**Kick-off: self-driving fog disinfection robot**

A regional transport authority is tendering for robots that disinfect station halls, waiting rooms and corridors at night. Crews with hand sprayers can't cover the area before the first trains. We want to offer an autonomous indoor robot that drives its own route and blows a dry fog of disinfectant to both sides. Plan for 200 a year.

**Work**
- Carry 15 litres of dilute hypochlorous acid or hydrogen peroxide, and fog at least 1.5 litres an hour, from outlets more than 1.1 m above the floor.
- Run for three hours while fogging, at a mean load of 230 W. The authority's battery equipment is 25.6 V nominal, and ours must match it.
- Return to its dock by itself and recharge within 8 hours.

**Building**
- Stay within 600 mm in width and length and 1,400 mm in height.
- Weigh no more than 50 kg empty, so that two people can lift it into a van.
- With a full tank, drive at 0.7 m/s on the level, climb 5 degree ramps and cross 10 mm door sills. Floors may be dry or damp.

**Safety**
- Carry an emergency stop button to ISO 13850. Pressed at full speed on a level floor, it must halt the full robot within 0.3 m.
- Notice people, obstacles and stairs in time to stop.
- Spilt or overfilled liquid must not reach the electrics.

**Upkeep**
- Cleaners refill it without tools, at a filler no higher than 800 mm.
- The authority's own fitters must be able to change the battery on site with hand tools, leaving the main covers in place.

We are a small maker of service machines with our own assembly and test benches. Our suppliers cast, machine, mould, form, print, weld, cut and bend, coat, wind springs and populate circuit boards, and we buy from the usual catalogues.

# The design

**What the night shift asks of the drive**

I expect 45 kg empty and 60 kg with 15 litres aboard. On a 5 degree ramp the slope pulls with 60 × 9.81 × sin 5° = 51 N, and rolling resistance adds about 12 N. On two wheels of 160 mm diameter that is 63 / 2 × 0.08 = 2.5 N m each.

The sill is harder. A 75 mm castor meeting a 10 mm step needs a push of 0.93 times its load. Grip therefore matters as much as torque.

**Turning on the spot without losing grip**

Two driven wheels on one axis, 380 mm apart, let the robot turn on the spot within a 524 mm circle. Four castors stand at the corners of a 164 by 296 mm rectangle. With all six wheels fixed rigidly, a hollow in the floor would leave the driven pair hanging. So each driven wheel rides on two 12 mm shafts, with 10 mm of travel up and down.

Four springs of 2.8 N/mm, compressed by 22.5 mm, press with 4 × 63 = 252 N. With the wheel units' own weight, the tyres carry about 320 N. The castors keep about 120 N with the tank empty and 270 N with it full.

Each wheel holds a gearless hub motor of 4.7 N m rated and 10 N m peak torque, against the 2.5 N m needed. A worm gearmotor would hold the robot on a ramp, but it needs room inboard, where the suspension stands, and it stops staff from pushing the robot by hand. I accept a motor that cannot hold without power, and leave that to a brake.

Two 6003 bearings carry each wheel. The axle is 42CrMo4, clamped by its flats in a milled aluminium slider.

**Keeping 40 mm of liquid over the fog discs**

An ultrasonic atomizer of 120 W makes 1.8 litres an hour. Its discs need a steady, shallow cover of liquid. With the 33 mm high atomizer laid on the floor of this tank they would start under about 180 mm, since 15 litres over 272 by 262 mm stand 210 mm deep.

Instead, a cup hangs from the tank's lid. A submerged pump of 3 L/min fills it, and six ports let the surplus run back. Their sills hold about 40 mm over the discs, whatever the tank holds. Blower air enters by the same ports and carries the fog up through a 50 mm throat, the mast and four arms. The arms rise by 16 degrees, so condensate runs back to the cup.

The tank is rotomoulded HDPE, which suits 200 a year and both liquids. It holds size only to about 1 %, or 3.8 mm in its 379 mm height. Foam pads squeezed by 5 mm, a sliding air duct and a sliding mast spigot take that up. Cup, floor and tank lid are turned from PVC.

**Refilling under a mast**

A fixed mast with a filler in the side wall would leave the fog unit buried. So mast, head and lid lift off as one piece. Four hooks under the lid snap into a sprung slide, which a thumb button moves by 5 mm against 5 to 8.5 N. The 64.8 mm spigot drops into a 65 mm socket with an O-ring. A stainless yoke ties the side frames together and steadies that socket. A magnet and reed switch stop the fog when the lid is off.

**Three hours within 50 kg**

The load asks for 230 × 3 = 690 Wh. Lead-acid at about 35 Wh/kg would weigh 20 kg and take the robot to 58 kg. A lithium iron phosphate pack of 25.6 V and 30 Ah gives 768 Wh in 6.8 kg. It slides on acetal runners through a door in the skirt's front, beside the fuses and the main switch.

**A dry base under a wet tank**

Liquid stays above the upper deck, apart from one drain hose. An overflow at 17.3 litres leads into a formed tray under the tank and its fittings, and a hose drains the tray to the floor. Tall rubber boots surround the cables where they pass the deck, and a stainless hood roofs the fog board. The side frames, rear panel and yoke up there are stainless. Below, painted or zinc-plated mild steel is enough.

The base plate is 5 mm steel, the castor deck 4 mm steel, and the two decks above them 3 mm aluminium to save mass. All are laser-cut, so a changed hole costs no tool.

**Covers for 200 a year**

Skirt, housing, lid and slot liner are formed from ABS sheet and then routed. This needs one male tool each, rounded edges and draft: 1.1 degrees on the round walls. Injection tools of this size would not pay at this volume. The vent door, bezels and head hub are printed in PA12, because their shapes follow curved walls or branch. But fog passes through the hub, the air duct, also of PA12, opens into the tank, and hypochlorous acid attacks polyamide. A soak test must show that both last, or they change to ABS, which can be glued to mast and arms as well. The head's arms, at 800 a year, are moulded.

**Seeing, stopping and wiring**

A lidar looks out of a slot between skirt and housing. A depth camera, three ultrasonic sensors, four floor-drop sensors, a safety edge and a rear range finder cover the rest. The front floor sensors look about 340 mm ahead of the castors.

The stop button has two channels. One cuts drive and fog power. The other disables the driver and shorts the motor phases, which brakes the wheels.

Motor cables leave through the hollow axles, with slack for the suspension. Leads to the housing pass two plugs, which can be unplugged once it is lifted by 60 mm. Several board plugs are alike, so each lead carries a label with its plug's name.

**Building it from the floor up**

Posts and shafts go on the base plate, then the castor deck, guard, wheel units, computer and power board. The lower deck closes this, and the liner and upper deck follow. The fog unit is closed into the tank on the bench. Tank, frames and yoke come next, then skirt, battery, service door, housing and lifting straps. The lid pushes in last.

**Against the brief**

- Fog rate: not shown yet. The atomizer is rated at 1.8 L/h against the 1.5 L/h asked, but what condenses on the way runs back to the cup. Output at the outlets and sideways reach are to be tested.
- Liquid: met, 15 litres at the gauge's full mark.
- Outlet height: met, centres at 1,244 mm.
- Run time: met by calculation, 768 / 230 = 3.3 h at 25.6 V with a new pack. Once it has lost more than 10 % of its capacity, it falls short, and at 690 / 25.6 = 27 Ah nothing is left for the way back to the dock. So the controller follows the capacity through the pack's gauge and calls for a new pack at 28 Ah. That still holds 28 × 25.6 = 717 Wh, which leaves 27 Wh, or 7 minutes at 230 W, for the way back.
- Docking: to be tested. Recharge: 30 Ah / 5 A = 6 h plus taper if all else is off. Computer and router, left on at 24 W, take about 0.9 A of that, which makes it 7.3 h plus taper; to be tested. Both light rings, if lit, take another 14 W or 0.5 A, and 30 / 3.6 = 8.3 h would miss the limit. So the controller must switch them off at the dock. The hand socket, at 3 A, takes 10 h.
- Size: met, 516 by 516 mm over the safety edge and the power button, and about 1,260 mm high.
- Empty mass: 45 kg by estimate, without brakes; to be weighed with them. Each of two people lifts 45 × 9.81 / 2 = 221 N, which the formed covers can't bear. So a strap on each side, 660 mm up, is screwed through the housing to the side frames, which stand on the decks. The straps and their spacers come off before the housing does. Loading it into a van is to be tested.
- Speed: met. It is driven at 0.8 m/s, and the motors reach 1.5 m/s.
- Ramp: met on a dry floor, with 2.5 against 4.7 N m and 63 against 224 N of grip. On a damp one it needs 63 / 320 = 0.2 in grip, which is to be tested. It climbs at 0.4 m/s.
- Sill, dry: battery and tank sit ahead of the middle, so the two front castors carry about 160 N and ask 160 × 0.93 = 150 N of about 320 × 0.7 = 224 N of grip. Each driven wheel then needs about 160 × 0.039 = 6 N m, above its rated but within its peak torque. To be tested.
- Sill, damp: missed. I expect about 5 mm. At 10 mm each driven wheel needs 38.7 / 70 = 0.55 of its load in grip, so I ask the authority whether sills above 5 mm can get wedges.
- Stopping: an estimated 0.2 m on a damp floor, to be tested.
- ISO 13850: laid out for it, assessment to be tested. The button sits at 660 mm, above the vent. On the shoulder below the vent, at 372 mm, it would be 228 mm short of the least height of 600 mm.
- People, obstacles and stairs: to be tested.
- Spills: tray, drain and boots are provided; to be tested with an overfilled tank. The stop button's contacts hang below the lid's opening, where liquid spilt at refilling could bridge them and defeat the button. They must get a rubber cap, sealed round their lead.
- Refill: met, no tools, cap at 690 mm.
- Battery change: met. The door's ultrasonic sensor is pulled out and unplugged; then four door screws, two thumb screws and the pack's own plug free it.

There are weak spots. Without power the robot creeps at about 0.1 m/s on a 5 degree ramp, so it must never wait on one. Stopped there it would still roll, so each driven wheel must get a spring-applied brake of 3 N m, half as much again as the 51 / 2 × 0.08 = 2 N m that it has to hold, with a hand release. Its room beside the suspension, and its current within the 230 W, are still to be checked. The thin safety edge protects only up to about 0.2 m/s, so the robot slows to that within 0.5 m of anything it sees. The castors stand only 164 mm apart sideways, so side stability leans on the sprung wheels and needs a tilt test. They must move apart, as far as a tipping sum for the full robot asks.

Holding still on a ramp without power is missed so far. The brakes, the wider stance of the castors and the cap over the stop button's contacts are not in the model that follows. All three, and the authority's answer on wedges, hold up its release.

design.py (build123d, millimetres) builds the pieces and their assembly, and ends with product, the parts list, where each made piece names the folder of its shop programs. Its other words: bodies: what moves as one, the first standing still; joins: how the copies of a body hold; joints: a tree, each at 0 in the pose drawn; after: joints that move first; holds_by: the pair that keeps a setting, or hand, or load; stops: copies that meet at the end of a range; rolls: how it runs on the floor; springs: their two ends; cables: drawn only; order: each copy with the way it comes from, and how far; show: about six seconds of the product at work; comes_out: pulls right out; along: threaded on before the wire is fixed; in_place: wound, tied or threaded where it sits; carries: the load of its use; yearly: how many are made in a year; spec: the ratings, loads, sizes and flows of such a product; aside: pushed off its place meanwhile; drives: what moves each axis; tools: tool points with their payload. Part 1 of 5:

FILE: design.py
"""Autonomous dry-fog disinfection robot. It drives toward +y; the vent and the stop button face -y."""

import functools
import math

from build123d import *


# ---- Skirt and light rings
WALL = 3  # of the formed white covers
DRAFT = 1.1  # of their round walls, degrees
SEAT_R, JOG, JOG_H, JOG_ROUNDS = 248, 3, 4, (7, 1)  # a light ring's seat, and the step out below it
RING_H, RING_T, RING_GAP = 9, 3.2, 0.8  # the gap between its ends is in degrees
LOWER_RING_Z, UPPER_RING_Z = 79.5, 316.5
RING_LEADS_AT, RING_LEAD_HOLE, RING_PLUG_AT, RING_PLUG = (109, 273), 8, (-110, 199, 132), (7, 3, 30)  # the lower ring's plug passes its hole: diameter, cable, length
SKIRT_Z, SKIRT_FRONT_Z, SKIRT_EDGE_Z, SKIRT_TOP_Z = 32, 46, 232, 241
SKIRT_RIM_R, SKIRT_OPEN_R, SKIRT_ROUND = 227, 225, 6  # the skirt lifts off over all that stands above the lower deck
HIGH_ROWS, LOW_ROWS = (205, 123), (193, 111)
SKIRT_FIXINGS = [(213, HIGH_ROWS), (327, HIGH_ROWS), (245, LOW_ROWS), (295, LOW_ROWS), (62, LOW_ROWS), (118, LOW_ROWS)]
SERVICE_Z, SERVICE_OPENING = 161, (208, 114, 8)  # in the skirt's front, for battery, fuses and main switch
SERVICE_SPAN, SERVICE_H, SERVICE_T, SERVICE_GAP, SERVICE_CORNER, SERVICE_HOLE = 60, 128, 2, 0.2, 6, 5  # its door; the span is in degrees
SONAR_Z, SONAR_AT = 197, (0, 90, 180)
SONAR_D, SONAR_L, SONAR_HOLE, BEZEL_D, BEZEL_H, BEZEL_DEEP = 20, 22, 25, 44, 2.5, 5
DOCK_SLOT_Z, DOCK_SLOT = 203, (22, 6)
FRONT, REAR = 90, 270  # azimuths; the vent is at the rear
BUMPER_SPAN, BUMPER_R, BUMPER_Z, BUMPER_H, BUMPER_FOOT, BUMPER_CHAMBER = 160, 262, 31, 14.5, 10, 8  # the safety edge under the skirt's front half

# ---- Slot liner
LINER_T, LINER_R, LINER_Z, LINER_TOP_Z = 2, 223, 234, 277
ISLAND_R, ISLAND_NOSE, ISLAND_SWEEP, ISLAND_DRAFT, ISLAND_CORNER, ISLAND_EDGE, ISLAND_FOOT = 196, 114, 11, 3, 22, 4, 3
LINER_RIB_W, LINER_RIB_R, LINER_RIB_TOP_Z = 12, 210, 266  # a rib down the middle of its rear
LINER_SCREW_R, LINER_CABLE_HOLE, LIDAR_HOLE, SPACER_HOLE, LINER_LEAD_Z, LINER_LEAD_HOLE = 214, 24, 74, 18, 269, 7

# ---- Housing
BAND_Z, TOP_Z, TOP_HALF, CORNER_R, TOP_EDGE_R = 277, 732, 165, 40, 15
SHOULDER_Z, BOX_Z, BOX_HALF = 326, 494, 173
SHOULDER = [  # height, half width over the faces, half width over the corners
    (338, 243, 244.5), (350, 234.5, 240.5), (366, 223, 237), (382, 211.5, 234.6), (398, 200, 233), (420, 187, 231.6), (452, 177, 230.2)]
SHOULDER_STEPS = 21
HOUSING_SCREW_Z, HOUSING_SCREW_AT = 380, (33, 147, 213, 327)
SCREW_BOSS_D, SCREW_BOSS_L = 16, 12
STOP_Z, LEGEND_D, LEGEND_T = 660, 60, 0.4  # between the air duct and the lid; a stop button belongs at 600 or more
STOP_HOLE, STOP_NOTCH = 16.2, (1.8, 9.9)  # IEC 60947-5-1 panel hole, and the width and reach of its notch against turning
STOP_SEAT_D, STOP_PANEL = 21, 2.5  # the formed wall is spot-faced to this thickness under the collar
BUTTON_Z, BUTTON_HOLE = 298, 22.5
JACK_AT, JACK_HOLE = (102, 422), 8.2
LAMP_AT, LAMP_HOLE = (102, 446), 5.1  # over the charging socket, where the wall leans back toward the eye
OPENING_HALF, OPENING_FRONT, OPENING_R, NOTCH_Z, NOTCH_R = 135, 139, 17, 694, 8
DOOR_W, DOOR_H, DOOR_Z, DOOR_T, DOOR_LAP, DOOR_GAP, WINDOW_R = 160, 102, 471, 2, 6, 0.05, 6
VENT_W, VENT_H, VENT_PITCH, VENT_COLUMN, VENT_Z, VENT_ROWS = 43, 3.4, 6, 48, 432, (14, 10, 14)
GRIP_W, GRIP_H, GRIP_FLARE = 44, 18, 18  # the finger notch in the door's top edge; its sides lean by so many degrees
CATCH_ROOT, CATCH_W, CATCH_T, CATCH_DEEP, CATCH_SLIT, CATCH_BARB, CATCH_PLAY, CATCH_PRESS = 28, 8, 2, 7.5, 0.6, 0.8, 0.25, 0.15
CAMERA, CAMERA_Z, CAMERA_CORNER, CAMERA_SUNK, CAMERA_SCREWS = (25, 90, 20), 620, 5, 8, [(0, -22.5), (0, 22.5)]  # upright in the front wall
POD_PLAY, POD_WALL, POD_FLANGE, POD_LEAD_WAY = 0.25, 2, 10, (14, 10)  # the camera's bezel

# ---- Lid, mast and head
PANEL_T, PANEL_WRAP, LID_PLAY = 3, 60, 2  # the lid follows the tank, and has more play than that has in its tray
LID_Z, LID_REAR, LID_DRAFT, LID_CORNER, LID_EDGE = 677, -161, 3, 15, 12
THUMB_AT, THUMB, THUMB_R, THUMB_Y, THUMB_PLAY, THUMB_SOCKET = (95, 706), (46, 20, 14), 7, -158, 1, 10  # the latch's button
MAST_D, MAST_WALL, MAST_Z, MAST_TOP_Z = 68, 3, 742, 1183
FOOT_D, FOOT_RIM_H, FOOT_H, FOOT_NECK_D = 106, 6, 28, 74
SPIGOT_D, SPIGOT_L, FOG_BORE, SPIGOT_HOLE = 64.8, 41, 50, 65.5  # the tank's socket centres the spigot within 0.1
SPIGOT_SEAL_AT, SPIGOT_GROOVE, SPIGOT_RING = 9, (60, 4), (59, 3)  # the O-ring is squeezed by 13 to 20 %
FOOT_SCREW_R, FOOT_TAP = 42, 12
COLLAR_Z, COLLAR_WIDEST_Z, COLLAR_D, COLLAR_FOOT_D, HUB_TOP_Z, HUB_TOP_D = 1170, 1186, 94, 74, 1232, 66
COLLAR_LEDGE = 3  # the collar stands out round the hub's foot
ARM_Z, ARM_RISE, ARM_FROM, ARM_L, HEAD_TURN = 1198, 16, 22, 167, 35
ARM_ROOT, ARM_TIP = (54, 48, 16), (34, 34, 6)  # width, height, corner
ARM_BLEND = 18  # the arms widen by this toward the hub, and so flow into each other
ARM_JOINT, ARM_SPIGOT, ARM_WALL = 62, 12, 2.5
OUTLET_D, OUTLET_L, OUTLET_LIP, OUTLET_BORE_D = 26, 12, (31, 1.5), 20
BOND = 0.15  # play on the diameter of a cemented seat

# ---- Yoke and lid latch
YOKE_TOP, YOKE_W, YOKE_LEG_X, YOKE_FOOT_X, YOKE_HOLES, YOKE_PLAY = 704, 110, 102, 126, (232, 94), 0.2  # it ties the side frames together round the tank's socket
HOOKS, HOOK_PLATE_W, HOOK_FROM_Z, HOOK_TIP_Z = (100, 64), 90, 707, 688  # four hooks hang from the lid
HOOK_W, HOOK_NOSE, HOOK_LAND, HOOK_LEAD, HOOK_PLAY, HOOK_SLOT_W, HOOK_ROOM = 10, 4, 2, 32, 0.2, 3.5, 1  # the lead-in is in degrees
LATCH_W, LATCH_TRAVEL, LATCH_BITE, LATCH_GUIDES, LATCH_ARM_X, LATCH_ARM_W = 188, 5, 3.5, (152, 84), 84, 16
SHOULDER_SCREW, SHOULDER_HEAD, SHOULDER_HOLE = (5.5, 2.5, 6), (8.5, 2.4), 4.3  # DIN 923 M4: the shoulder's diameter and length, and the thread's length
LATCH_SPRING_D, LATCH_SPRING_WIRE, LATCH_SPRING_COILS, LATCH_SPRING_FREE, LATCH_SPRING_L = 9, 0.8, 10, 38, 30  # 0.65 N/mm: 5 N shut, 8.5 N open
SPRING_WINDOW_W, SPRING_TONGUE = 10, (5, 8)  # the spring stands on a tongue of the yoke and one of the slide
LID_SWITCH, LID_SWITCH_X, LID_MAGNET, LID_MAGNET_Z = (14, 23, 6), -63, (10, 3), 713
LID_SWITCH_Y = -8  # the magnet's pole faces one blade of the reed, whose middle is blind to it

# ---- Chassis
PLATE_Z, PLATE_T, PLATE_R = 35, 5, 246
POST_D, POST_L, SPACER_L, POST_TAP = 16, 186, 52, 16
DECK_T, LOWER_DECK_R, UPPER_DECK_R = 3, 239, 223
PLATE_TOP = PLATE_Z + PLATE_T
LOWER_DECK_Z = PLATE_TOP + POST_L
LOWER_DECK_TOP = LOWER_DECK_Z + DECK_T
UPPER_DECK_Z = LOWER_DECK_TOP + SPACER_L
UPPER_DECK_TOP = UPPER_DECK_Z + DECK_T
SIGNS = [(1, 1), (1, -1), (-1, 1), (-1, -1)]
POSTS = [(196 * i, 98 * j) for i, j in SIGNS] + [(0, -200)]
FRAME_SCREW = (162, 55)
SPACERS = [(FRAME_SCREW[0] * i, FRAME_SCREW[1] * j) for i, j in SIGNS] + [(72, -163), (-72, -163)]
GROMMETS, GROMMET_HOLE, BOOT_H = [(-45, -162), (45, -162)], 20, 14
DECK_BUSHES = GROMMETS + [(112, -96)]  # the third takes the leads of lidar and router
CLEAR = {3: 3.4, 4: 4.5, 5: 5.5, 6: 6.6}  # clearance holes, ISO 273 medium
STANDOFF_HOLE, WIDE_STANDOFF_HOLE = 4.2, 7.1  # self-clinching standoffs M3 and M4
CLINCH = {4: 5.4, 5: 6.4, 6: 8.7}  # holes for self-clinching nuts
CORE = {4: 3.3, 6: 5}  # tap drills
CORE_PAST = 3  # of a blind thread's end
SHEET_T, SHEET_R = 2, 2  # housing brackets, shelves, guard and upper frame, and their inside bend radius
BRACKET_W, BRACKET_T, BRACKET_FROM, BRACKET_HOLES, BRACKET_GAP = 20, 4, 203, (211, 223), 0.25  # the skirt's brackets
STAY_W, STAY_FOOT, STAY_HOLES, STAY_TAB = 16, 31, (13, 24), (14, 9)  # the housing's brackets

# ---- Castors
CASTORS = [(82 * i, 148 * j) for i, j in SIGNS]
CASTOR_D, CASTOR_W, CASTOR_H, CASTOR_TRAIL = 75, 25, 100, 24
CASTOR_PLATE, CASTOR_T, CASTOR_HOLES, CASTOR_RACE, CASTOR_RACE_H, CASTOR_HUB, CASTOR_AXLE = 60, 2, 48, 40, 8, 30, 6
CASTOR_ROOM = 128
CASTOR_DECK_T, CASTOR_DECK_WINDOW = 4, (116, 100)  # one plate carries castors, battery and computer
CASTOR_DECK_TOP = CASTOR_H + CASTOR_DECK_T
CASTOR_DECK_SIDE = [(116, -186), (161, -116), (161, -93), (95, -93), (95, -36), (122, -12), (122, 93), (161, 93), (182, 156), (146, 190)]  # cables pass down its waist
CASTOR_DECK_POSTS = [(150 * i, 105 * j) for i, j in SIGNS] + [(0, 181)]

# ---- Hub motor, about its own z, which points outward
TRACK, WHEEL_D, TYRE_W, TYRE_STRETCH = 380, 160, 45, 1.5
AXLE_Z = WHEEL_D / 2
WHEEL_SLOT, AXLE_WAY = (58, 164, 189), (76, 60)  # width, length, middle; the notch through which a motor drops out
RIM_D, FLANGE_D, SHELL_HALF, FLANGE_T = 136, 142, 20, 4
MAGNET_RING_D, MAGNET_HALF, MAGNET_BORE, POLES, SHELL_RELIEF_D = 120, 13, 108, 30, 112
STATOR_D, STACK, SLOTS, COIL_L = 107, 25, 27, 34
HALL, HALL_GLUE, HALL_LEAD, HALL_SLOTS = (1.5, 4, 3), 0.2, (0.5, 3), (5, 8, 11)  # Hall sensors face the magnets from these slots' mouths, 120 electrical degrees apart
BEARING_BORE, BEARING_D, BEARING_W, BEARING_SPLIT, BALL_PITCH_D, BALL_D = 17, 35, 10, 22.8, 26, 4.8  # 6003
INNER_BEARING_Z, OUTER_BEARING_Z = -23, 14
WAVE_OD, WAVE_ID, WAVE_T, WAVE_HIGH = 21, 17.2, 0.25, 0.9  # the wave washer that takes up the bearings' end float, at its working height
BOSS_D, NOSE_D, NOSE_Z, COVER_BOSS_Z = 44, 48, 29, -32
SEAL_D, SEAL_W = 30, 7
COVER_SPIGOT, COVER_SPIGOT_BORE, COVER_RING, COVER_GROOVE = 6.5, 108, (116, 2), (116.8, 2.65)
COVER_SCREW_R, COVER_SCREWS, COVER_TAP = 64, 6, 10
AXLE_END_Z, AXLE_END_D, AXLE_FLATS, AXLE_SHOULDER_Z, AXLE_BORE = -66, 16, 14, -34, 8
COLLAR_ON_AXLE, STATOR_SEAT_D, STATOR_SEAT_Z, STATOR_HUB_L = 22, 20, -3, 15
KEY, KEY_Z, KEY_DEPTH = (14, 6, 6), 5.5, 3.5  # DIN 6885 A
CABLE_SLOT, CABLE_SLOT_Z = (16, 6), -11.5
AXLE_BORE_END = CABLE_SLOT_Z + CABLE_SLOT[0] / 2 - 2
ENCODER_D, ENCODER_W = 52, 4
LEAD = 0.5  # lead-in chamfer

# ---- Suspension
TRAVEL = 10
GUIDE_D, GUIDE_X, GUIDE_Y = 12, 140, 50
PILOT_HOLE, PILOT_PLAY, PILOT_SHORT = 9, 0.02, 0.5  # each end of a guide shaft stands in a reamed hole
WASHER = (12, 6.4, 1.6)  # ISO 7089 M6
GUIDES = [(GUIDE_X * i, GUIDE_Y * j) for i, j in SIGNS]
SLIDER_W, SLIDER_L, SLIDER_H, CLAMP_GAP, AXLE_SLOT_W = 32, 132, 60, 0.5, 16.1
SLIDER_Z = AXLE_Z - AXLE_FLATS / 2 + CLAMP_GAP
SLIDER_TOP = SLIDER_Z + SLIDER_H
CAP, CAP_T, CAP_SCREW_Y, CAP_TAP = (30, 54), 8, 17, 17
BUSH_D, BUSH_L, BUSH_FLANGE, BUSH_FLANGE_T = 14, 15, 20, 1
BUFFER_D, BUFFER_T = 19, 3
SLEEVE_D, SLEEVE_BORE, SPRING_SEAT_D, SPRING_SEAT_T = 19, 12.2, 28, 3
GUIDE_FOOT_L = SLIDER_Z - BUSH_FLANGE_T - TRAVEL - BUFFER_T - PLATE_TOP
SPRING_SEAT_L = LOWER_DECK_Z - SLIDER_TOP - BUSH_FLANGE_T - TRAVEL - BUFFER_T
SPRING_D, SPRING_WIRE, SPRING_COILS, SPRING_FREE = 26, 2.5, 11, 112
SPRING_L = LOWER_DECK_Z - SPRING_SEAT_T - SLIDER_TOP

# ---- Electrics in the base
BATTERY, BATTERY_Y, BATTERY_HANDLE = (200, 172, 104), 54, (100, 26, 12)  # it slides out through the service door
BATTERY_PLUG, BATTERY_PLUG_AT = (28, 18, 24), (80, 91)
RUNNER, RUNNER_AT, RUNNER_HOLES, COUNTERSINK = (20, 216, 5), (80, 78), [(0, -92), (0, 28)], 9.4
BATTERY_Z = CASTOR_DECK_TOP + RUNNER[2]
KEEPER_W, KEEPER_H, KEEPER_FOOT, KEEPER_SCREWS = 80, 34, 27, [(24, 163), (-24, 163)]  # the battery's stop, on two thumb screws
FUSE_PANEL_AT, FUSE_PANEL_TURN, FUSE_PANEL, FUSE_PANEL_HOLES = (138, 152), 45, (66, 24, 90), [(27, -15), (-27, -15)]  # beside the battery, facing the door
PANEL_EARS, PANEL_FLANGE = 52, (62, 16, 5)  # of main switch and fuse box, behind the panel
MAIN_SWITCH_Z, MAIN_SWITCH_HOLE, MAIN_SWITCH_D, MAIN_SWITCH_DEEP, MAIN_SWITCH_NECK, STUDS, STUD_L = 26, 22.5, 36, 30, (22, 6), 20, 10
FUSE_BOX, FUSE_BOX_Z, FUSE_BOX_DEEP = (40, 24, 8), 70, 16
TRUNK_X, TRUNK_CLIP_Y, TRUNK = 109, 32, {"data": (3, 202), "minus": (4.5, 195), "drive": (4.5, 187), "feeds": (6, 179)}  # cables along the guard's right wall: diameter, height
GUARD_W, GUARD_PLAY, GUARD_FOOT, GUARD_HOLES, GUARD_TAB = 120, 1, 20, (228, 90), (80, 70)
GUARD_PROPS = [(60, 105), (-60, 105)]  # standoffs on the guard carry the lower deck's front
BATTERY_PAD, BATTERY_PAD_Z, PAD_SQUEEZE = (70, 22, 8), 125, 2.5
GUARD_TOP = BATTERY_Z + BATTERY[2] + GUARD_PLAY + SHEET_T
EAR_T = 2.5  # fixing ears of the boxed units
ROUTER, ROUTER_X, ROUTER_EARS = (100, 70, 22), 88, (116, 0)
DRIVER, DRIVER_Y, DRIVER_EARS = (124, 72, 30), -45, (136, 50)
MOTOR_LEAD_D, MOTOR_LEAD_Y, MOTOR_LEAD_Z, LEAD_CLIP_X = 5, -72, 62, 84
COMPUTER, COMPUTER_Y, COMPUTER_EARS, COMPUTER_Z = (130, 96, 42), -112, (144, 56), 110  # on standoffs, over the castors' nuts
SHELF, SHELF_Y, SHELF_POSTS, SHELF_RISE = (190, 144), -111, [(85, -48), (-85, -48), (0, -174)], 60
SHELF_Z = CASTOR_DECK_TOP + SHELF_RISE
BOARD_T, BOARD_RISE, BOARD_INSET, BOARD_HOLE, BOARD_CORNER = 1.6, 10, 5, 3.2, 3
POWER_BOARD, POWER_BOARD_Y = (160, 104), -120
POWER_BOARD_Z = SHELF_Z + SHEET_T + BOARD_RISE
POWER_PLUGS = {"battery": (68, 30), "drive": (49.5, 45), "brake": (35, 35), "dock": (72, -14), "jack": (62, -44.5), "stop": (46, -44.5), "button": (29, -43), "receiver": (12, -43), "ring": (-3, -43),
               "fog bus": (-20, -43), "fog": (-48, -42), "bumper": (-62, -43), "computer": (-72, -24), "sonar": (-72, -7), "cliff": (-72, 11), "router": (-72, 28), "usb": (-48, 40), "feeds": (61, -13), "pack": (63, -1.5)}
PLUG_PEG_AT, PLUG_PEG_HOLE = (62.7, 34.8), 1.8  # for the peg of the battery's Mega-Fit header
LIDAR_Y, LIDAR_D, LIDAR_BASE_H, LIDAR_HEAD_D, LIDAR_H, LIDAR_SCREW_R = 158, 70, 21, 66, 41, 26
IMU, IMU_SCREWS = (40, 30, 14), 28
RECEIVER, RECEIVER_Y, RECEIVER_SCREWS = (40, 16, 32), -230, 26
CLIFF, CLIFF_R, CLIFF_AT, CLIFF_EARS, CLIFF_EAR_T = (20, 16, 14), 212, (255, 285, 60, 120), 30, 3  # floor sensors, under the upper deck's rim
CLIFF_LOOK, CLIFF_FACE = 40, 10  # they look out of the slot, so many degrees down, and meet the floor 540 from the axis
CONTACT_Y, CONTACT_X, CONTACT_D, CONTACT_T, CONTACT_STUD, CONTACT_HOLE = -222, 16, 22, 2.5, 14, 18
CONTACT_BLOCK, CONTACT_BLOCK_SCREWS = (92, 26, 6), 74
CONTACT_NUT_L, LUG_TURNS = 20, (20, -25)  # long nuts hold the ring terminals 15 clear of the base plate
SPEAKER_X, SPEAKER_SCREWS, SPEAKER_FLANGE = -199, 33, 0.8

# ---- Tank and fog unit
TANK, TANK_Y, TANK_WALL, TANK_CORNER, TANK_EDGE = (280, 270, 379), 17, 4, 30, 15  # moulded to 1 %: pads, duct and mast take up 4 of its height either way
TRAY_T, TRAY_H, TRAY_DRAFT, TRAY_EDGE, TRAY_CORNER = 2, 23, 3, 6, 20
TRAY_HALF, TRAY_FRONT, TRAY_REAR = 144, 156, -122  # at its rim; its walls hold the tank within 1.6 each way
TRAY_EAR, TRAY_EAR_ROUNDS = (80, -167), (12, 5)  # an ear reaches back under the fittings on each side of the rear panel
SUMP_AT, SUMP_BORE, SUMP_TAIL_D, SUMP_HOSE_D, SUMP_WAY, SUMP_EXIT = (121, -128), 16, 19, 24, 27, (172, -135)  # the tray drains to the floor
TRAY_Z = UPPER_DECK_TOP + 0.1  # on adhesive tape
TANK_Z = TRAY_Z + TRAY_T
TANK_TOP = TANK_Z + TANK[2]
TANK_REAR = TANK_Y - TANK[1] / 2
TANK_MOUTH, TANK_SCREW_R, TANK_SCREWS, TANK_SCREW_FROM = 160, 94, 6, 15
RIVET_NUT_HOLE, RIVET_NUT_HEAD, RIVET_NUT_L, RIVET_NUT_THREAD = 7, (10, 1), 19, (7, 17.5)  # M5, closed end
FILLER_AT, FILLER_D, FILLER_BORE, FILLER_FLANGE, FILLER_H = (86, 102), 50, 44, 58, 22
GAUGE_AT, GAUGE_L, GAUGE_FLOAT, GAUGE_TRAVEL, GAUGE_RODS = (-FILLER_AT[0], FILLER_AT[1]), 370, (32, 20), 195, 24  # it reads empty at 1.2 L and full at 15 L, 32 under the overflow
NECKS = [FILLER_AT, GAUGE_AT]
FLOATS, FLOAT_HOLE = [(-98, 330), (-98, 508)], 22
DRAIN_AT, DRAIN_HOLE = (98, 316), 12
OVERFLOW_AT, OVERFLOW_HOLE, OVERFLOW_TAIL_D, OVERFLOW_BORE, OVERFLOW_HOSE_D = (94, 540), 16, 13, 10.5, 16  # its sill is at 17.3 L, 19 under the cup's and 80 under the duct's
GASKET, GASKET_T, GASKET_SQUEEZE = (176, 162), 3, 1
TANK_LID_Z = TANK_TOP + RIVET_NUT_HEAD[1]  # the lid is screwed hard onto the nuts' heads
GASKET_GROOVE = (GASKET[1] / 2 - 0.5, GASKET[0] / 2 + 0.5, GASKET_T - GASKET_SQUEEZE - RIVET_NUT_HEAD[1])  # radii and depth
TANK_LID_D, TANK_LID_T, TANK_LID_SPIGOT, CONE_D, CONE_TOP = 200, 8, 16, 110, 13
SOCKET_D, SOCKET_FROM, SOCKET_TOP, SOCKET_OUTSIDE = 65, 16, 44, 82
GLAND_R, GLAND_AT, GLAND_D = 73, (270, 250), 12  # behind the yoke
CUP_D, CUP_WALL, CUP_L, PORT_D, PORT_H, PORTS = 125, 3, 196, 25, 96, 6  # the ports' sill lies 40 over the discs
CUP_Z = TANK_LID_Z - CUP_L
CUP_SEAT_D = 120.5  # both ends of the tube are bored true
FLOOR_RIM, FLOOR_SPIGOT, FLOOR_PLAY, FLOOR_TAP, RISER_SEAT = 4, 10, 0.2, 11, 7  # four screws free the floor with the atomizer on it
ATOMIZER_D, ATOMIZER_H, ATOMIZER_FEET, ATOMIZER_SCREW_R = 99, 27, 6, 36
RISER_D, RISER_WALL, RISER_L = 20, 2, 83
RISER_Z = CUP_Z - FLOOR_RIM + RISER_SEAT - RISER_L
TEE_D, TEE_L, TEE_SOCKET, TAIL_D, TAIL_BORE, TAIL_L, HOSE_D = 28, 52, 16, 9, 6.5, 20, 12
PUMP_D, PUMP_H, PUMP_THREAD = 44, 55, (20.955, 1.814, 14)  # G1/2
PUMP_Z = RISER_Z + TEE_SOCKET - TEE_L
FRAME_X, FRAME_FOOT_X, FRAME_TOP_X, FRAME_WIDTHS, FRAME_WAIST_Z = 147, 173, 104, (170, 140, 250), 600  # foot, waist and top: the lid lies on all of its straight rim
FRAME_RELIEF = (119, 68)  # the top flange is cut back beside the filler caps
FRAME_WINDOW, FRAME_WINDOWS_Z = (90, 135), (390, 565)
STRAP_Z, STRAP_HOLES, STRAP_SECTION, STRAP_BEND = 660, 210, (25, 3), 8  # lifting straps, screwed to the side frames
STRAP_SPACER, STRAP_WAY = (18, 20), 20  # the spacers' diameter and length, and their holes in the housing, which bears no load
TANK_PAD = (18, 76, 15)  # squeezed by 5
SIDE_PAD, SIDE_PAD_Z = (12, 130, 10), 315  # squeezed by 3; they centre the tank between the frames
BACK_Y, BACK_W, BACK_TOP_Z, BACK_FOOT, BACK_SCREWS = -125, 150, 515, 24, (-60, 0, 60)
BACK_FACE = BACK_Y - SHEET_T
BACK_SCREW_Y = BACK_Y - BACK_FOOT + 8
FOG_BOARD, FOG_BOARD_Z = (130, 96), 358
FOG_PLUGS = {"supply": (-44, -38), "bus": (-19, -40), "ring": (10, -40), "low": (-57, -20), "high": (-57, -7), "pump": (-57, 7), "atomizer": (-56, 26), "blower": (-30, 40), "lid": (12, 41), "lamp": (46, 40)}
HOOD_T, HOOD_W, HOOD_RISE, HOOD_HALF, HOOD_SLOPE, HOOD_NOTCH = 1, 144, 35, 51, 5, (104, 20)  # it roofs the fog board and the cable boots
PLUG_AT, PLUG_PITCH, PLUG_LEADS = (88, -190, 308), 5.5, {"stop": 4, "jack": 3, "button": 4, "lamp": 2.5, "ring": 3}  # the housing's plug, and its cables from the top down
CAMERA_PLUG_AT, CAMERA_PLUG = (95, -168, 335), (10, 4, 30)  # diameter, cable, length
BLOWER_AT, BLOWER_D, BLOWER_T, BLOWER_WALL, BLOWER_EYE = (-14, 465), 94, 33, 1.5, 58
BLOWER_MOUTH, BLOWER_MOUTH_X, BLOWER_MOUTH_H, BLOWER_EARS = 38, 28, 64, [(-40, 38), (40, -38)]
IMPELLER_D, IMPELLER_BLADES = 74, 18
DUCT_D, DUCT_WALL, DUCT_Z, DUCT_BEND, DUCT_SOCKET, DUCT_TAPER, DUCT_NOSE, DUCT_HOLE = 32, 2, 629, 21, 10, 45, 12, 40
DUCT_PLAY, DUCT_FLOAT, DUCT_TAPE = 2, 5, (3, 12)  # its socket slides on foam tape round the blower's mouth
DUCT_X, DUCT_Y = BLOWER_AT[0] + BLOWER_MOUTH_X, BACK_FACE - BLOWER_T / 2
TAP_AT, TAP_D, TAP_STAND, CLIP_T = (64, 488), 20, 16, 0.6

UP = (Align.CENTER, Align.CENTER, Align.MIN)
DOWN = (Align.CENTER, Align.CENTER, Align.MAX)
OVER = Rot(180, 0, 0)


def tan(degrees):
    return math.tan(math.radians(degrees))


def polar(r, degrees):
    return r * math.cos(math.radians(degrees)), r * math.sin(math.radians(degrees))


def circle_of(r, count, start=0):
    return [polar(r, start + 360 * k / count) for k in range(count)]


def grid(dx, dy, at=(0, 0)):
    """The corners of a rectangle about a point; two points if it has no height."""
    return [(at[0] + i * dx / 2, at[1] + j * dy / 2) for i, j in SIGNS if dy or j > 0]


def above(points, z):
    return [Pos(x, y, z) for x, y in points]


def below(points, z):
    return [Pos(x, y, z) * OVER for x, y in points]


def board_holes(size, at=(0, 0)):
    return grid(size[0] - 2 * BOARD_INSET, size[1] - 2 * BOARD_INSET, at)


def corner_reach(half, r):
    return math.sqrt(2) * (half - r) + r


def corner_radius(half, reach):
    return (math.sqrt(2) * half - reach) / (math.sqrt(2) - 1)


def wall_r(z, ring_z=LOWER_RING_Z):
    """Radius of the drafted wall that a light ring sits on."""
    return SEAT_R - (z - ring_z) * tan(DRAFT)


def band_r(z, ring_z):
    """Radius of the wider band below a light ring."""
    return SEAT_R + JOG + (ring_z - JOG_H - z) * tan(DRAFT)


def housing_at(z):
    """Half widths of the housing over its faces and over its corners, on smooth curves through the rows."""
    start = wall_r(SHOULDER_Z, UPPER_RING_Z)
    rows = [(SHOULDER_Z, start, start), *SHOULDER, (BOX_Z, BOX_HALF, corner_reach(BOX_HALF, CORNER_R)), (TOP_Z, TOP_HALF, corner_reach(TOP_HALF, CORNER_R))]
    k = max([0] + [n for n, row in enumerate(rows[:-1]) if row[0] <= z])
    h = rows[k + 1][0] - rows[k][0]
    t, sizes = (z - rows[k][0]) / h, []
    for i in (1, 2):
        rates = [(b[i] - a[i]) / (b[0] - a[0]) for a, b in zip(rows, rows[1:])]
        slopes = [-tan(8), *(2 * p * q / (p + q) for p, q in zip(rates, rates[1:-1])), rates[-1], rates[-1]]
        sizes.append((1 + 2 * t) * (1 - t) ** 2 * rows[k][i] + t * (1 - t) ** 2 * h * slopes[k] + t * t * (3 - 2 * t) * rows[k + 1][i] + t * t * (t - 1) * h * slopes[k + 1])
    return sizes


def housing_lean(z, azimuth=0):
    """Degrees by which the housing's wall leans in, where it faces that way."""
    def reach(at):
        half, corner = housing_at(at)
        r = corner_radius(half, corner)
        return r + sum(polar(half - r, azimuth))
    return math.degrees(math.atan(reach(z - 0.5) - reach(z + 0.5)))


# Places on the covers: z points out of the wall.
def on_round(azimuth, r, z):
    return Rot(0, 0, azimuth) * Pos(r, 0, z) * Rot(0, 90 - DRAFT, 0)


def on_skirt(azimuth, z):
    return on_round(azimuth, wall_r(z), z)


def on_rear(x, z):
    return Pos(x, -housing_at(z)[0], z) * Rot(90 - housing_lean(z), 0, 0)


def on_tank(x, z):
    return Pos(x, TANK_REAR, z) * Rot(90, 0, 0)


def on_back(x, z):
    return Pos(x, BACK_FACE, z) * Rot(90, 0, 0)


def on_fuse_panel(z):
    return FUSE_PANEL_PLACE * Pos(0, 0, z) * Rot(-90, 0, 0)


def on_door(place):
    """A place on the skirt, carried out to the face of the service door."""
    p = (SERVICE_PLACE.inverse() * place).position
    return place * Pos(0, 0, SERVICE_R + SERVICE_T - math.hypot(p.Y, p.Z))


STAY_R = corner_radius(*housing_at(HOUSING_SCREW_Z))
STAY_CENTRE = housing_at(HOUSING_SCREW_Z)[0] - STAY_R
STAY_LEAN = housing_lean(HOUSING_SCREW_Z, HOUSING_SCREW_AT[0])
STAY_PLACES = [Pos(*(math.copysign(STAY_CENTRE, v) for v in polar(1, a))) * Rot(0, 0, a) for a in HOUSING_SCREW_AT]
STAY_SCREW = Pos(STAY_R, 0, HOUSING_SCREW_Z) * Rot(0, 90 - STAY_LEAN, 0)
SKIRT_SCREWS = [on_skirt(a, z) for a, rows in SKIRT_FIXINGS for z in rows]
SERVICE_R = wall_r(SERVICE_Z) + SERVICE_GAP
SERVICE_PLACE = on_skirt(FRONT, SERVICE_Z) * Pos(0, 0, -wall_r(SERVICE_Z))  # x runs down the axis that the door is bent about
DOOR_SCREWS = [on_door(place) for place in SKIRT_SCREWS[-4:]]  # they hold door and skirt to the front brackets
FUSE_PANEL_PLACE = Pos(*FUSE_PANEL_AT, CASTOR_DECK_TOP) * Rot(0, 0, FUSE_PANEL_TURN)
ROUTER_PLACE = Pos(ROUTER_X, 0, LOWER_DECK_TOP) * Rot(0, 0, 90)
CAMERA_PLACE = Rot(0, 0, 180) * on_rear(0, CAMERA_Z)
SONAR_PLACES = [on_door(on_skirt(a, SONAR_Z)) if a == FRONT else on_skirt(a, SONAR_Z) for a in SONAR_AT]
SERVICE_HOLES = [([SERVICE_PLACE.inverse() * place for place in places], d) for places, d in ((DOOR_SCREWS, SERVICE_HOLE), (SONAR_PLACES[1:2], SONAR_HOLE))]
BUTTON_PLACE = on_round(REAR, band_r(BUTTON_Z, UPPER_RING_Z), BUTTON_Z) * Rot(0, 0, 90)
LOWER_LEAD, UPPER_LEAD = (on_round(a, wall_r(RING_H / 2, 0), z + RING_H / 2) for a, z in zip(RING_LEADS_AT, (LOWER_RING_Z, UPPER_RING_Z)))
HOUSING_HOLES = [(BUTTON_PLACE, BUTTON_HOLE), (on_rear(*JACK_AT), JACK_HOLE), (on_rear(*LAMP_AT), LAMP_HOLE), (UPPER_LEAD, RING_LEAD_HOLE)]
STOP_PLACE = on_rear(0, STOP_Z) * Pos(0, 0, STOP_PANEL - WALL)
CLIFF_PLACES = [Rot(0, 0, a - 90) * Pos(0, CLIFF_R, UPPER_DECK_Z) for a in CLIFF_AT]
LINER_LEAD = Rot(0, 0, CLIFF_AT[0]) * Pos(ISLAND_R - (LINER_LEAD_Z - LINER_Z) * tan(ISLAND_DRAFT), 0, LINER_LEAD_Z) * Rot(0, 90, 0)
ARMS = [Rot(0, 0, 45 + 90 * k) * Pos(0, 0, ARM_Z) * Rot(0, 90 - ARM_RISE, 0) * Rot(0, 0, 90) for k in range(4)]
LID_TOP = TOP_Z - PANEL_T
LID_HALF, LID_FRONT = OPENING_HALF - LID_PLAY, OPENING_FRONT - LID_PLAY
THUMB_PLACE = Pos(THUMB_AT[0], THUMB_Y, THUMB_AT[1]) * Rot(90, 0, 0)
YOKE_UNDER = YOKE_TOP - SHEET_T
LATCH_Z = YOKE_UNDER - SHOULDER_SCREW[1]
LATCH_SPRING_PLACE = Pos(LATCH_ARM_X, -LATCH_SPRING_L / 2, (LATCH_Z + YOKE_TOP) / 2) * Rot(-90, 0, 0)


def xz(place):
    return place.position.X, place.position.Z


# Middle lines of the bent pieces, as (x or y, z)
YOKE_LINE = [(s * u, z) for s in (-1, 1) for u, z in [(YOKE_FOOT_X, LID_Z + SHEET_T / 2), (YOKE_LEG_X, LID_Z + SHEET_T / 2), (YOKE_LEG_X, YOKE_TOP - SHEET_T / 2)][::-s]]
HOOK_LINE = [(s * HOOKS[0] / 2, z) for s in (-1, 1) for z in [HOOK_TIP_Z, LID_TOP - WALL - SHEET_T / 2][::-s]]
KEEPER_Y = BATTERY_Y + BATTERY[1] / 2 + BATTERY_PAD[2] - PAD_SQUEEZE
KEEPER_LINE = [(KEEPER_Y + KEEPER_FOOT, CASTOR_DECK_TOP + SHEET_T / 2), *((KEEPER_Y + SHEET_T / 2, CASTOR_DECK_TOP + z) for z in (SHEET_T / 2, KEEPER_H))]
FUSE_PANEL_LINE = [(-FUSE_PANEL[1], SHEET_T / 2), (-SHEET_T / 2, SHEET_T / 2), (-SHEET_T / 2, FUSE_PANEL[2])]
GUARD_X, GUARD_Y, GUARD_MID = BATTERY[0] / 2 + GUARD_PLAY + SHEET_T / 2, BATTERY[1] / 2 + GUARD_PLAY + SHEET_T / 2, GUARD_TOP - SHEET_T / 2
GUARD_LINE = [(s * u, z) for s in (-1, 1) for u, z in [(GUARD_X + GUARD_FOOT, CASTOR_DECK_TOP + SHEET_T / 2), (GUARD_X, CASTOR_DECK_TOP + SHEET_T / 2), (GUARD_X, GUARD_MID)][::-s]]
GUARD_TAB_LINE = [(-GUARD_Y, GUARD_TOP - GUARD_TAB[1]), (-GUARD_Y, GUARD_MID), (GUARD_W / 2, GUARD_MID)]
BRACKET_INSET, STAY_INSET = WALL + BRACKET_GAP + BRACKET_T / 2, WALL + BRACKET_GAP + SCREW_BOSS_L + 0.1 + SHEET_T / 2
BRACKET_SEAT_R = wall_r(PLATE_TOP) - BRACKET_INSET - BRACKET_T / 2 - 0.3  # a kick drives the bracket's end against the base plate
BRACKET_LINE = [(BRACKET_FROM, LOWER_DECK_Z - BRACKET_T / 2), *((wall_r(z) - BRACKET_INSET, z) for z in (LOWER_DECK_Z - BRACKET_T / 2, PLATE_Z))]
STAY_KNEE, STAY_TIP = (xz(STAY_SCREW * Pos(along, 0, -STAY_INSET)) for along in (STAY_TAB[0], -STAY_TAB[1]))
STAY_LINE = [(STAY_KNEE[0] - STAY_FOOT, UPPER_DECK_TOP + SHEET_T / 2), (STAY_KNEE[0], UPPER_DECK_TOP + SHEET_T / 2), STAY_KNEE, STAY_TIP]
FRAME_LINE = [(FRAME_FOOT_X, UPPER_DECK_TOP + SHEET_T / 2), (FRAME_X + SHEET_T / 2, UPPER_DECK_TOP + SHEET_T / 2), (FRAME_X + SHEET_T / 2, LID_Z - SHEET_T / 2), (FRAME_TOP_X, LID_Z - SHEET_T / 2)]
STRAP_LINE = [(s * y, z) for s in (-1, 1) for y, z in [(120, STRAP_SECTION[1] / 2), (88, STRAP_SECTION[1] / 2), (62, 34)][::-s]]
BACK_LINE = [(BACK_Y - BACK_FOOT, UPPER_DECK_TOP + SHEET_T / 2), (BACK_Y - SHEET_T / 2, UPPER_DECK_TOP + SHEET_T / 2), (BACK_Y - SHEET_T / 2, BACK_TOP_Z)]
HOOD_DEEP = HOOD_RISE + BOARD_T + BOARD_RISE - 0.5
HOOD_LINE = [(-HOOD_HALF, HOOD_T / 2), (HOOD_HALF, HOOD_T / 2), (HOOD_HALF + HOOD_DEEP * tan(HOOD_SLOPE), -HOOD_DEEP)]
PANEL_R = TOP_EDGE_R - PANEL_T
PANEL_TANGENT = (PANEL_R + PANEL_T / 2) * tan(PANEL_WRAP / 2)
PANEL_KNEE = (TOP_EDGE_R - TOP_HALF - PANEL_TANGENT, TOP_Z - PANEL_T / 2)
PANEL_LINE = [(LID_FRONT, PANEL_KNEE[1]), PANEL_KNEE, tuple(k - v for k, v in zip(PANEL_KNEE, polar(PANEL_TANGENT + 2, PANEL_WRAP)))]

# Hole patterns that two pieces share
LOWER_POSTS = SHELF_POSTS + CASTOR_DECK_POSTS
CASTOR_SCREWS = [p for at in CASTORS for p in grid(CASTOR_HOLES, CASTOR_HOLES, at)]
GUARD_SCREWS = grid(*GUARD_HOLES, (0, BATTERY_Y))
DRIVER_SCREWS = grid(*DRIVER_EARS, (0, DRIVER_Y))
COMPUTER_SCREWS = grid(*COMPUTER_EARS, (0, COMPUTER_Y))
POWER_BOARD_SCREWS = board_holes(POWER_BOARD, (0, POWER_BOARD_Y))
FOG_BOARD_SCREWS = board_holes(FOG_BOARD, (0, FOG_BOARD_Z))
RUNNERS = grid(2 * RUNNER_AT[0], 0, (0, RUNNER_AT[1]))
RUNNER_SCREWS = [(x + dx, y + dy) for x, y in RUNNERS for dx, dy in RUNNER_HOLES]
FUSE_PANEL_SCREWS = [tuple((FUSE_PANEL_PLACE * Pos(*p)).position)[:2] for p in FUSE_PANEL_HOLES]
ROUTER_SCREWS = [tuple((ROUTER_PLACE * Pos(*p)).position)[:2] for p in grid(*ROUTER_EARS)]
SWITCH_SCREWS = [p for z in (MAIN_SWITCH_Z, FUSE_BOX_Z) for p in grid(PANEL_EARS, 0, (0, z))]
YOKE_SCREWS, LATCH_SCREWS = grid(*YOKE_HOLES), grid(*LATCH_GUIDES)
CLIFF_SCREWS = [tuple((place * Pos(*p)).position)[:2] for place in CLIFF_PLACES for p in grid(CLIFF_EARS, 0)]
BLOCK_SCREWS = grid(CONTACT_BLOCK_SCREWS, 0, (0, CONTACT_Y))
CONTACTS = grid(2 * CONTACT_X, 0, (0, CONTACT_Y))
BRACKET_SCREWS = [polar(r, a) for a, rows in SKIRT_FIXINGS for r in BRACKET_HOLES]
STAY_SCREWS = [tuple((place * Pos(STAY_KNEE[0] - back, 0)).position)[:2] for place in STAY_PLACES for back in STAY_HOLES]
LINER_SCREWS = circle_of(LINER_SCREW_R, 4, 45)
LIDAR_SCREWS = [(x, LIDAR_Y + y) for x, y in circle_of(LIDAR_SCREW_R, 3, 30)]
SENSOR_SCREWS = LIDAR_SCREWS + grid(IMU_SCREWS, 0)
RECEIVER_HOLES = grid(RECEIVER_SCREWS, 0, (0, RECEIVER_Y))
SPEAKER_HOLES = grid(SPEAKER_SCREWS, SPEAKER_SCREWS, (SPEAKER_X, 0))
BACK_FOOT_SCREWS = [(x, BACK_SCREW_Y) for x in BACK_SCREWS]
BLOWER_SCREWS = [(BLOWER_AT[0] + x, BLOWER_AT[1] + z) for x, z in BLOWER_EARS]
FOOT_SCREWS = circle_of(FOOT_SCREW_R, 4, 45)
TANK_LID_SCREWS = circle_of(TANK_SCREW_R, TANK_SCREWS, TANK_SCREW_FROM)
GLANDS = [polar(GLAND_R, a) for a in GLAND_AT]
ATOMIZER_SCREWS = circle_of(ATOMIZER_SCREW_R, 3, 90)
CAP_SCREWS, BUSHES = ([(0, -y), (0, y)] for y in (CAP_SCREW_Y, GUIDE_Y))
WHEEL_SCREWS = circle_of(COVER_SCREW_R, COVER_SCREWS)
PLATE_TAPS = [(DRIVER_SCREWS + BLOCK_SCREWS, 4)]
CASTOR_DECK_TAPS = [(GUARD_SCREWS + FUSE_PANEL_SCREWS + KEEPER_SCREWS, 5), (RUNNER_SCREWS, 4)]
BRACKET_TAPS = [on_skirt(0, z) * Pos(0, 0, BRACKET_T / 2 - BRACKET_INSET) for z in HIGH_ROWS + LOW_ROWS]
BACK_NUTS = BLOWER_SCREWS + [TAP_AT]
PORT_PLACES = [Rot(0, 0, 30 + 360 * k / PORTS) * Pos(CUP_D / 2, 0, PORT_H) * Rot(0, 90, 0) for k in range(PORTS)]
FLOOR_SCREWS = [Rot(0, 0, a) * Pos(CUP_D / 2, 0, FLOOR_SPIGOT / 2) * Rot(0, 90, 0) for a in range(0, 360, 90)]
TANK_WALL_HOLES = [(FLOATS, FLOAT_HOLE), ([DRAIN_AT], DRAIN_HOLE), ([OVERFLOW_AT], OVERFLOW_HOLE), ([(DUCT_X, DUCT_Z)], DUCT_HOLE)]

# Half sections of the turned pieces, as (radius, z): the outside, then the bore
INNER_BEARING_TOP, OUTER_BEARING_TOP = INNER_BEARING_Z + BEARING_W, OUTER_BEARING_Z + BEARING_W
SHELL_BACK = SHELL_HALF + FLANGE_T
JOURNAL_R, BEARING_R = BEARING_BORE / 2 - 0.005, BEARING_D / 2 - 0.01  # g6 and N7: the standing rings slide, the turning ones are tight
WAVE_Z = OUTER_BEARING_Z - WAVE_HIGH
AXLE_INBOARD = [(AXLE_END_D / 2 - LEAD, AXLE_END_Z), (AXLE_END_D / 2, AXLE_END_Z + LEAD), (AXLE_END_D / 2, AXLE_SHOULDER_Z), (JOURNAL_R, AXLE_SHOULDER_Z + 1.5), (JOURNAL_R, INNER_BEARING_TOP), (COLLAR_ON_AXLE / 2, INNER_BEARING_TOP)]
AXLE_OUTBOARD = [(JOURNAL_R - LEAD, OUTER_BEARING_TOP), (JOURNAL_R, OUTER_BEARING_TOP - LEAD), (JOURNAL_R, WAVE_Z), (STATOR_SEAT_D / 2 - 0.3, WAVE_Z), (STATOR_SEAT_D / 2, WAVE_Z - LEAD), (STATOR_SEAT_D / 2, STATOR_SEAT_Z), (COLLAR_ON_AXLE / 2, STATOR_SEAT_Z)]
SHELL_RIM = [(RIM_D / 2 - 1, -SHELL_HALF), (RIM_D / 2, 1 - SHELL_HALF), (RIM_D / 2, SHELL_HALF), (FLANGE_D / 2, SHELL_HALF)]
SHELL_FACE = [(NOSE_D / 2 - 3, NOSE_Z), (NOSE_D / 2, SHELL_BACK), (FLANGE_D / 2 - LEAD, SHELL_BACK), (FLANGE_D / 2, SHELL_BACK - LEAD)]
SHELL_ROOM = [(MAGNET_RING_D / 2 + LEAD, -SHELL_HALF), (MAGNET_RING_D / 2, 1.5 - SHELL_HALF), (MAGNET_RING_D / 2, MAGNET_HALF), (SHELL_RELIEF_D / 2, MAGNET_HALF), (SHELL_RELIEF_D / 2, OUTER_BEARING_Z), (BEARING_R + LEAD, OUTER_BEARING_Z),
              (BEARING_R, OUTER_BEARING_Z + LEAD), (BEARING_R, OUTER_BEARING_TOP), (SEAL_D / 2, OUTER_BEARING_TOP), (SEAL_D / 2, OUTER_BEARING_TOP + 1.5)]
SHELL_TROUGH = (BOSS_D / 2 + 4, SHELL_RELIEF_D / 2, OUTER_BEARING_Z, SHELL_HALF)  # room for the coils: radii, then heights
COVER_SPIGOT_R, COVER_TOP = MAGNET_RING_D / 2 - 0.05, COVER_SPIGOT - SHELL_HALF
COVER_INSIDE = [(COVER_SPIGOT_R - LEAD, COVER_TOP), (COVER_SPIGOT_R, COVER_TOP - LEAD), (COVER_SPIGOT_R, -SHELL_HALF), (FLANGE_D / 2, -SHELL_HALF)]
COVER_OUTSIDE = [(BOSS_D / 2 - LEAD, COVER_BOSS_Z), (BOSS_D / 2, COVER_BOSS_Z + LEAD), (BOSS_D / 2, -SHELL_BACK), (FLANGE_D / 2 - LEAD, -SHELL_BACK), (FLANGE_D / 2, LEAD - SHELL_BACK)]
COVER_BORE = [(BEARING_R + LEAD, COVER_TOP), (BEARING_R, COVER_TOP - LEAD), (BEARING_R, INNER_BEARING_Z), (SEAL_D / 2, INNER_BEARING_Z), (SEAL_D / 2, COVER_BOSS_Z + LEAD), (SEAL_D / 2 + LEAD, COVER_BOSS_Z)]
COVER_TROUGH = (BOSS_D / 2, COVER_SPIGOT_BORE / 2, -SHELL_HALF, COVER_TOP)
COVER_GROOVE_Z = 1.5 - SHELL_HALF
FOOT_FLARE = [(FOOT_NECK_D / 2 - 1, FOOT_H), (FOOT_NECK_D / 2, FOOT_H - 1), (FOOT_D / 2, FOOT_RIM_H), (FOOT_D / 2, 0)]
FOOT_SPIGOT = [(SPIGOT_D / 2 - 1, -SPIGOT_L), (SPIGOT_D / 2, 2 - SPIGOT_L), (SPIGOT_D / 2, 0), (FOOT_D / 2, 0)]

FOOT_SOCKET = [((MAST_D + BOND) / 2 + LEAD, FOOT_H), ((MAST_D + BOND) / 2, FOOT_H - LEAD), ((MAST_D + BOND) / 2, MAST_Z - TOP_Z), (FOG_BORE / 2, MAST_Z - TOP_Z)]
CUP_SEAT_R = (CUP_SEAT_D - BOND) / 2
CUP_BORES = [[(CUP_SEAT_D / 2 + LEAD, end), (CUP_SEAT_D / 2, end + s * LEAD), (CUP_SEAT_D / 2, end + s * (spigot + 1)), (CUP_D / 2 - CUP_WALL, end + s * (spigot + 1))]
             for end, s, spigot in ((0, 1, FLOOR_SPIGOT), (CUP_L, -1, TANK_LID_SPIGOT))]
TANK_LID_UNDER = [(CUP_SEAT_R - 1, -TANK_LID_SPIGOT), (CUP_SEAT_R, 1 - TANK_LID_SPIGOT), (CUP_SEAT_R, 0), (TANK_LID_D / 2, 0)]
TANK_LID_OVER = [(SOCKET_OUTSIDE / 2 - 1, SOCKET_TOP), (SOCKET_OUTSIDE / 2, SOCKET_TOP - 1), (SOCKET_OUTSIDE / 2, SOCKET_FROM), (SOCKET_OUTSIDE / 2 + 8, TANK_LID_T), (TANK_LID_D / 2 - LEAD, TANK_LID_T), (TANK_LID_D / 2, TANK_LID_T - LEAD)]
TANK_LID_SOCKET = [(SOCKET_D / 2 + 1.2, SOCKET_TOP), (SOCKET_D / 2, SOCKET_TOP - 3), (SOCKET_D / 2, SOCKET_FROM), (FOG_BORE / 2, SOCKET_FROM)]
TANK_LID_CONE = [(CONE_D / 2, -TANK_LID_SPIGOT), (FOG_BORE / 2, CONE_TOP)]
FLOOR_SEAT_R = (CUP_SEAT_D - FLOOR_PLAY) / 2
FLOOR_TAPS = [place * Pos(0, 0, FLOOR_SEAT_R - CUP_D / 2) for place in FLOOR_SCREWS]
FLOOR_OUTSIDE = [(FLOOR_SEAT_R - 1, FLOOR_SPIGOT), (FLOOR_SEAT_R, FLOOR_SPIGOT - 1), (FLOOR_SEAT_R, 0), (CUP_D / 2, 0), (CUP_D / 2, -FLOOR_RIM)]
FLOOR_BORE = [((RISER_D + BOND) / 2 + LEAD, -FLOOR_RIM), ((RISER_D + BOND) / 2, LEAD - FLOOR_RIM), ((RISER_D + BOND) / 2, RISER_SEAT - FLOOR_RIM), (RISER_D / 2 - RISER_WALL, RISER_SEAT - FLOOR_RIM)]
OUTLET_OUTSIDE = [((OUTLET_D - BOND) / 2 - LEAD, -OUTLET_L), ((OUTLET_D - BOND) / 2, LEAD - OUTLET_L), ((OUTLET_D - BOND) / 2, 0), (OUTLET_LIP[0] / 2, 0), (OUTLET_LIP[0] / 2, OUTLET_LIP[1])]
OUTLET_BORE = [(OUTLET_BORE_D / 2 + 1, -OUTLET_L), (OUTLET_BORE_D / 2, -2), (OUTLET_BORE_D / 2, OUTLET_LIP[1])]
SPRING_SEAT_OUTSIDE = [(SLEEVE_D / 2 - 1, -SPRING_SEAT_L), (SLEEVE_D / 2, 1 - SPRING_SEAT_L), (SLEEVE_D / 2, -SPRING_SEAT_T), (SPRING_SEAT_D / 2, -SPRING_SEAT_T), (SPRING_SEAT_D / 2, 0)]
PILOT_R, GUIDE_FROM, GUIDE_TO = (PILOT_HOLE - PILOT_PLAY) / 2, PILOT_SHORT - PLATE_T, POST_L + DECK_T - PILOT_SHORT
GUIDE_ENDS = [[(PILOT_R - LEAD, end), (PILOT_R, end + s * LEAD), (PILOT_R, shoulder), (GUIDE_D / 2 - LEAD, shoulder), (GUIDE_D / 2, shoulder + s * LEAD)] for end, shoulder, s in ((GUIDE_FROM, 0, 1), (GUIDE_TO, POST_L, -1))]
CONTACT_OUTSIDE = [(2, CONTACT_STUD), (2.5, CONTACT_STUD - LEAD), (2.5, 0), (CONTACT_D / 2, 0), (CONTACT_D / 2, -CONTACT_T)]


# ---- Features that many pieces use
def drill(points, d):
    """Through holes along z in the part that is being built."""
    with BuildPart(mode=Mode.PRIVATE) as holes:
        with Locations(*points):
            Cylinder(d / 2, 2 * TOP_Z + 20)
    return holes.part


def pierce(places, d, depth=16):
    """Holes through one wall, each along the z of its place."""
    with BuildPart(mode=Mode.PRIVATE) as holes:
        with Locations(*places):
            Cylinder(d / 2, depth)
    return holes.part


def turned(*points):
    """A half section turned about z."""
    with BuildPart(mode=Mode.PRIVATE) as solid:
        with BuildSketch(Plane.XZ):
            Polygon(*points, align=None)
        revolve(axis=Axis.Z)
    return solid.part


def tube(outer, inner, z0, z1):
    return turned((inner / 2, z0), (outer / 2, z0), (outer / 2, z1), (inner / 2, z1))


def blind_thread(places, d, depth):
    """Threads that run down the z of their places, each with its core hole and drill point."""
    r, end = CORE[d] / 2, -depth - CORE_PAST
    with BuildPart(mode=Mode.PRIVATE) as holes:
        with Locations(*places):
            add(turned((0, 0), (d / 2, 0), (d / 2, -depth), (r, -depth), (r, end), (0, end - r / tan(59))))
    return holes.part


def bent(line, plane, width, t=SHEET_T, r=SHEET_R):
    """Sheet of one thickness along a middle line, with round bends."""
    with BuildPart(mode=Mode.PRIVATE) as strip:
        with BuildSketch(plane):
            with BuildLine():
                FilletPolyline(*line, radius=r + t / 2)
            trace(line_width=t)
        extrude(amount=width / 2, both=True)
    return strip.part


def cover_wall(ring_z, bottom, inset, *upper):
    """Half section of a cover: its wide band, the rounded step up to its light ring, and what lies above."""
    drop = inset * tan(math.degrees(math.atan(JOG / JOG_H)) / 2)
    with BuildSketch(Plane.XZ, mode=Mode.PRIVATE) as half:
        Polygon((0, bottom), (band_r(bottom, ring_z) - inset, bottom), (SEAT_R + JOG - inset, ring_z - JOG_H - drop), (SEAT_R - inset, ring_z - drop), *upper, align=None)
        for z, r in ((ring_z - JOG_H, JOG_ROUNDS[0] - inset), (ring_z, JOG_ROUNDS[1] + inset)):
            fillet([v for v in half.vertices() if abs(v.Y + drop - z) < 0.01], r)
    return half.sketch_local


# ---- Covers. Each body is the outside at inset 0, and the forming tool at an inset of one wall.
@functools.cache
def skirt_body(inset, below=0):
    slope = (SKIRT_TOP_Z - SKIRT_EDGE_Z) / (wall_r(SKIRT_EDGE_Z) - SKIRT_RIM_R)
    half_angle = math.degrees(math.atan(slope)) / 2
    edge_z = SKIRT_EDGE_Z - inset * tan(45 - half_angle)
    with BuildPart(mode=Mode.PRIVATE) as body:
        with BuildSketch(Plane.XZ) as half:
            add(cover_wall(LOWER_RING_Z, SKIRT_Z - below, inset, (wall_r(edge_z) - inset, edge_z), (SKIRT_RIM_R - inset * tan(half_angle), SKIRT_TOP_Z - inset), (0, SKIRT_TOP_Z - inset)))
            fillet([v for v in half.vertices() if v.X > 1 and v.Y > SONAR_Z], SKIRT_ROUND - inset)
        revolve(axis=Axis.Z)
    return body.part


def service_opening():
    with BuildSketch(Plane.XZ, mode=Mode.PRIVATE) as opening:
        with Locations((0, SERVICE_Z)):
            RectangleRounded(*SERVICE_OPENING)
    return opening.sketch


def make_skirt():
    with BuildPart() as skirt:
        add(skirt_body(0))
        add(skirt_body(WALL, 5), mode=Mode.SUBTRACT)
        add(drill([(0, 0)], 2 * SKIRT_OPEN_R), mode=Mode.SUBTRACT)
        with Locations((0, 0, SKIRT_FRONT_Z)):  # the front half is cut higher, for thresholds
            Box(3 * SEAT_R, 2 * SEAT_R, SKIRT_FRONT_Z, align=(Align.CENTER, Align.MIN, Align.MAX), mode=Mode.SUBTRACT)
        add(pierce(SKIRT_SCREWS, CLEAR[4]), mode=Mode.SUBTRACT)
        add(pierce(SONAR_PLACES[::2], SONAR_HOLE), mode=Mode.SUBTRACT)
        extrude(service_opening(), amount=-2 * SEAT_R, mode=Mode.SUBTRACT)
        add(pierce([LOWER_LEAD], RING_LEAD_HOLE), mode=Mode.SUBTRACT)
        with BuildSketch(Plane.XZ.offset(SKIRT_RIM_R)):  # the docking receiver looks through this slot
            with Locations((0, DOCK_SLOT_Z)):
                SlotOverall(*DOCK_SLOT)
        extrude(amount=SEAT_R, mode=Mode.SUBTRACT)
    return skirt.part
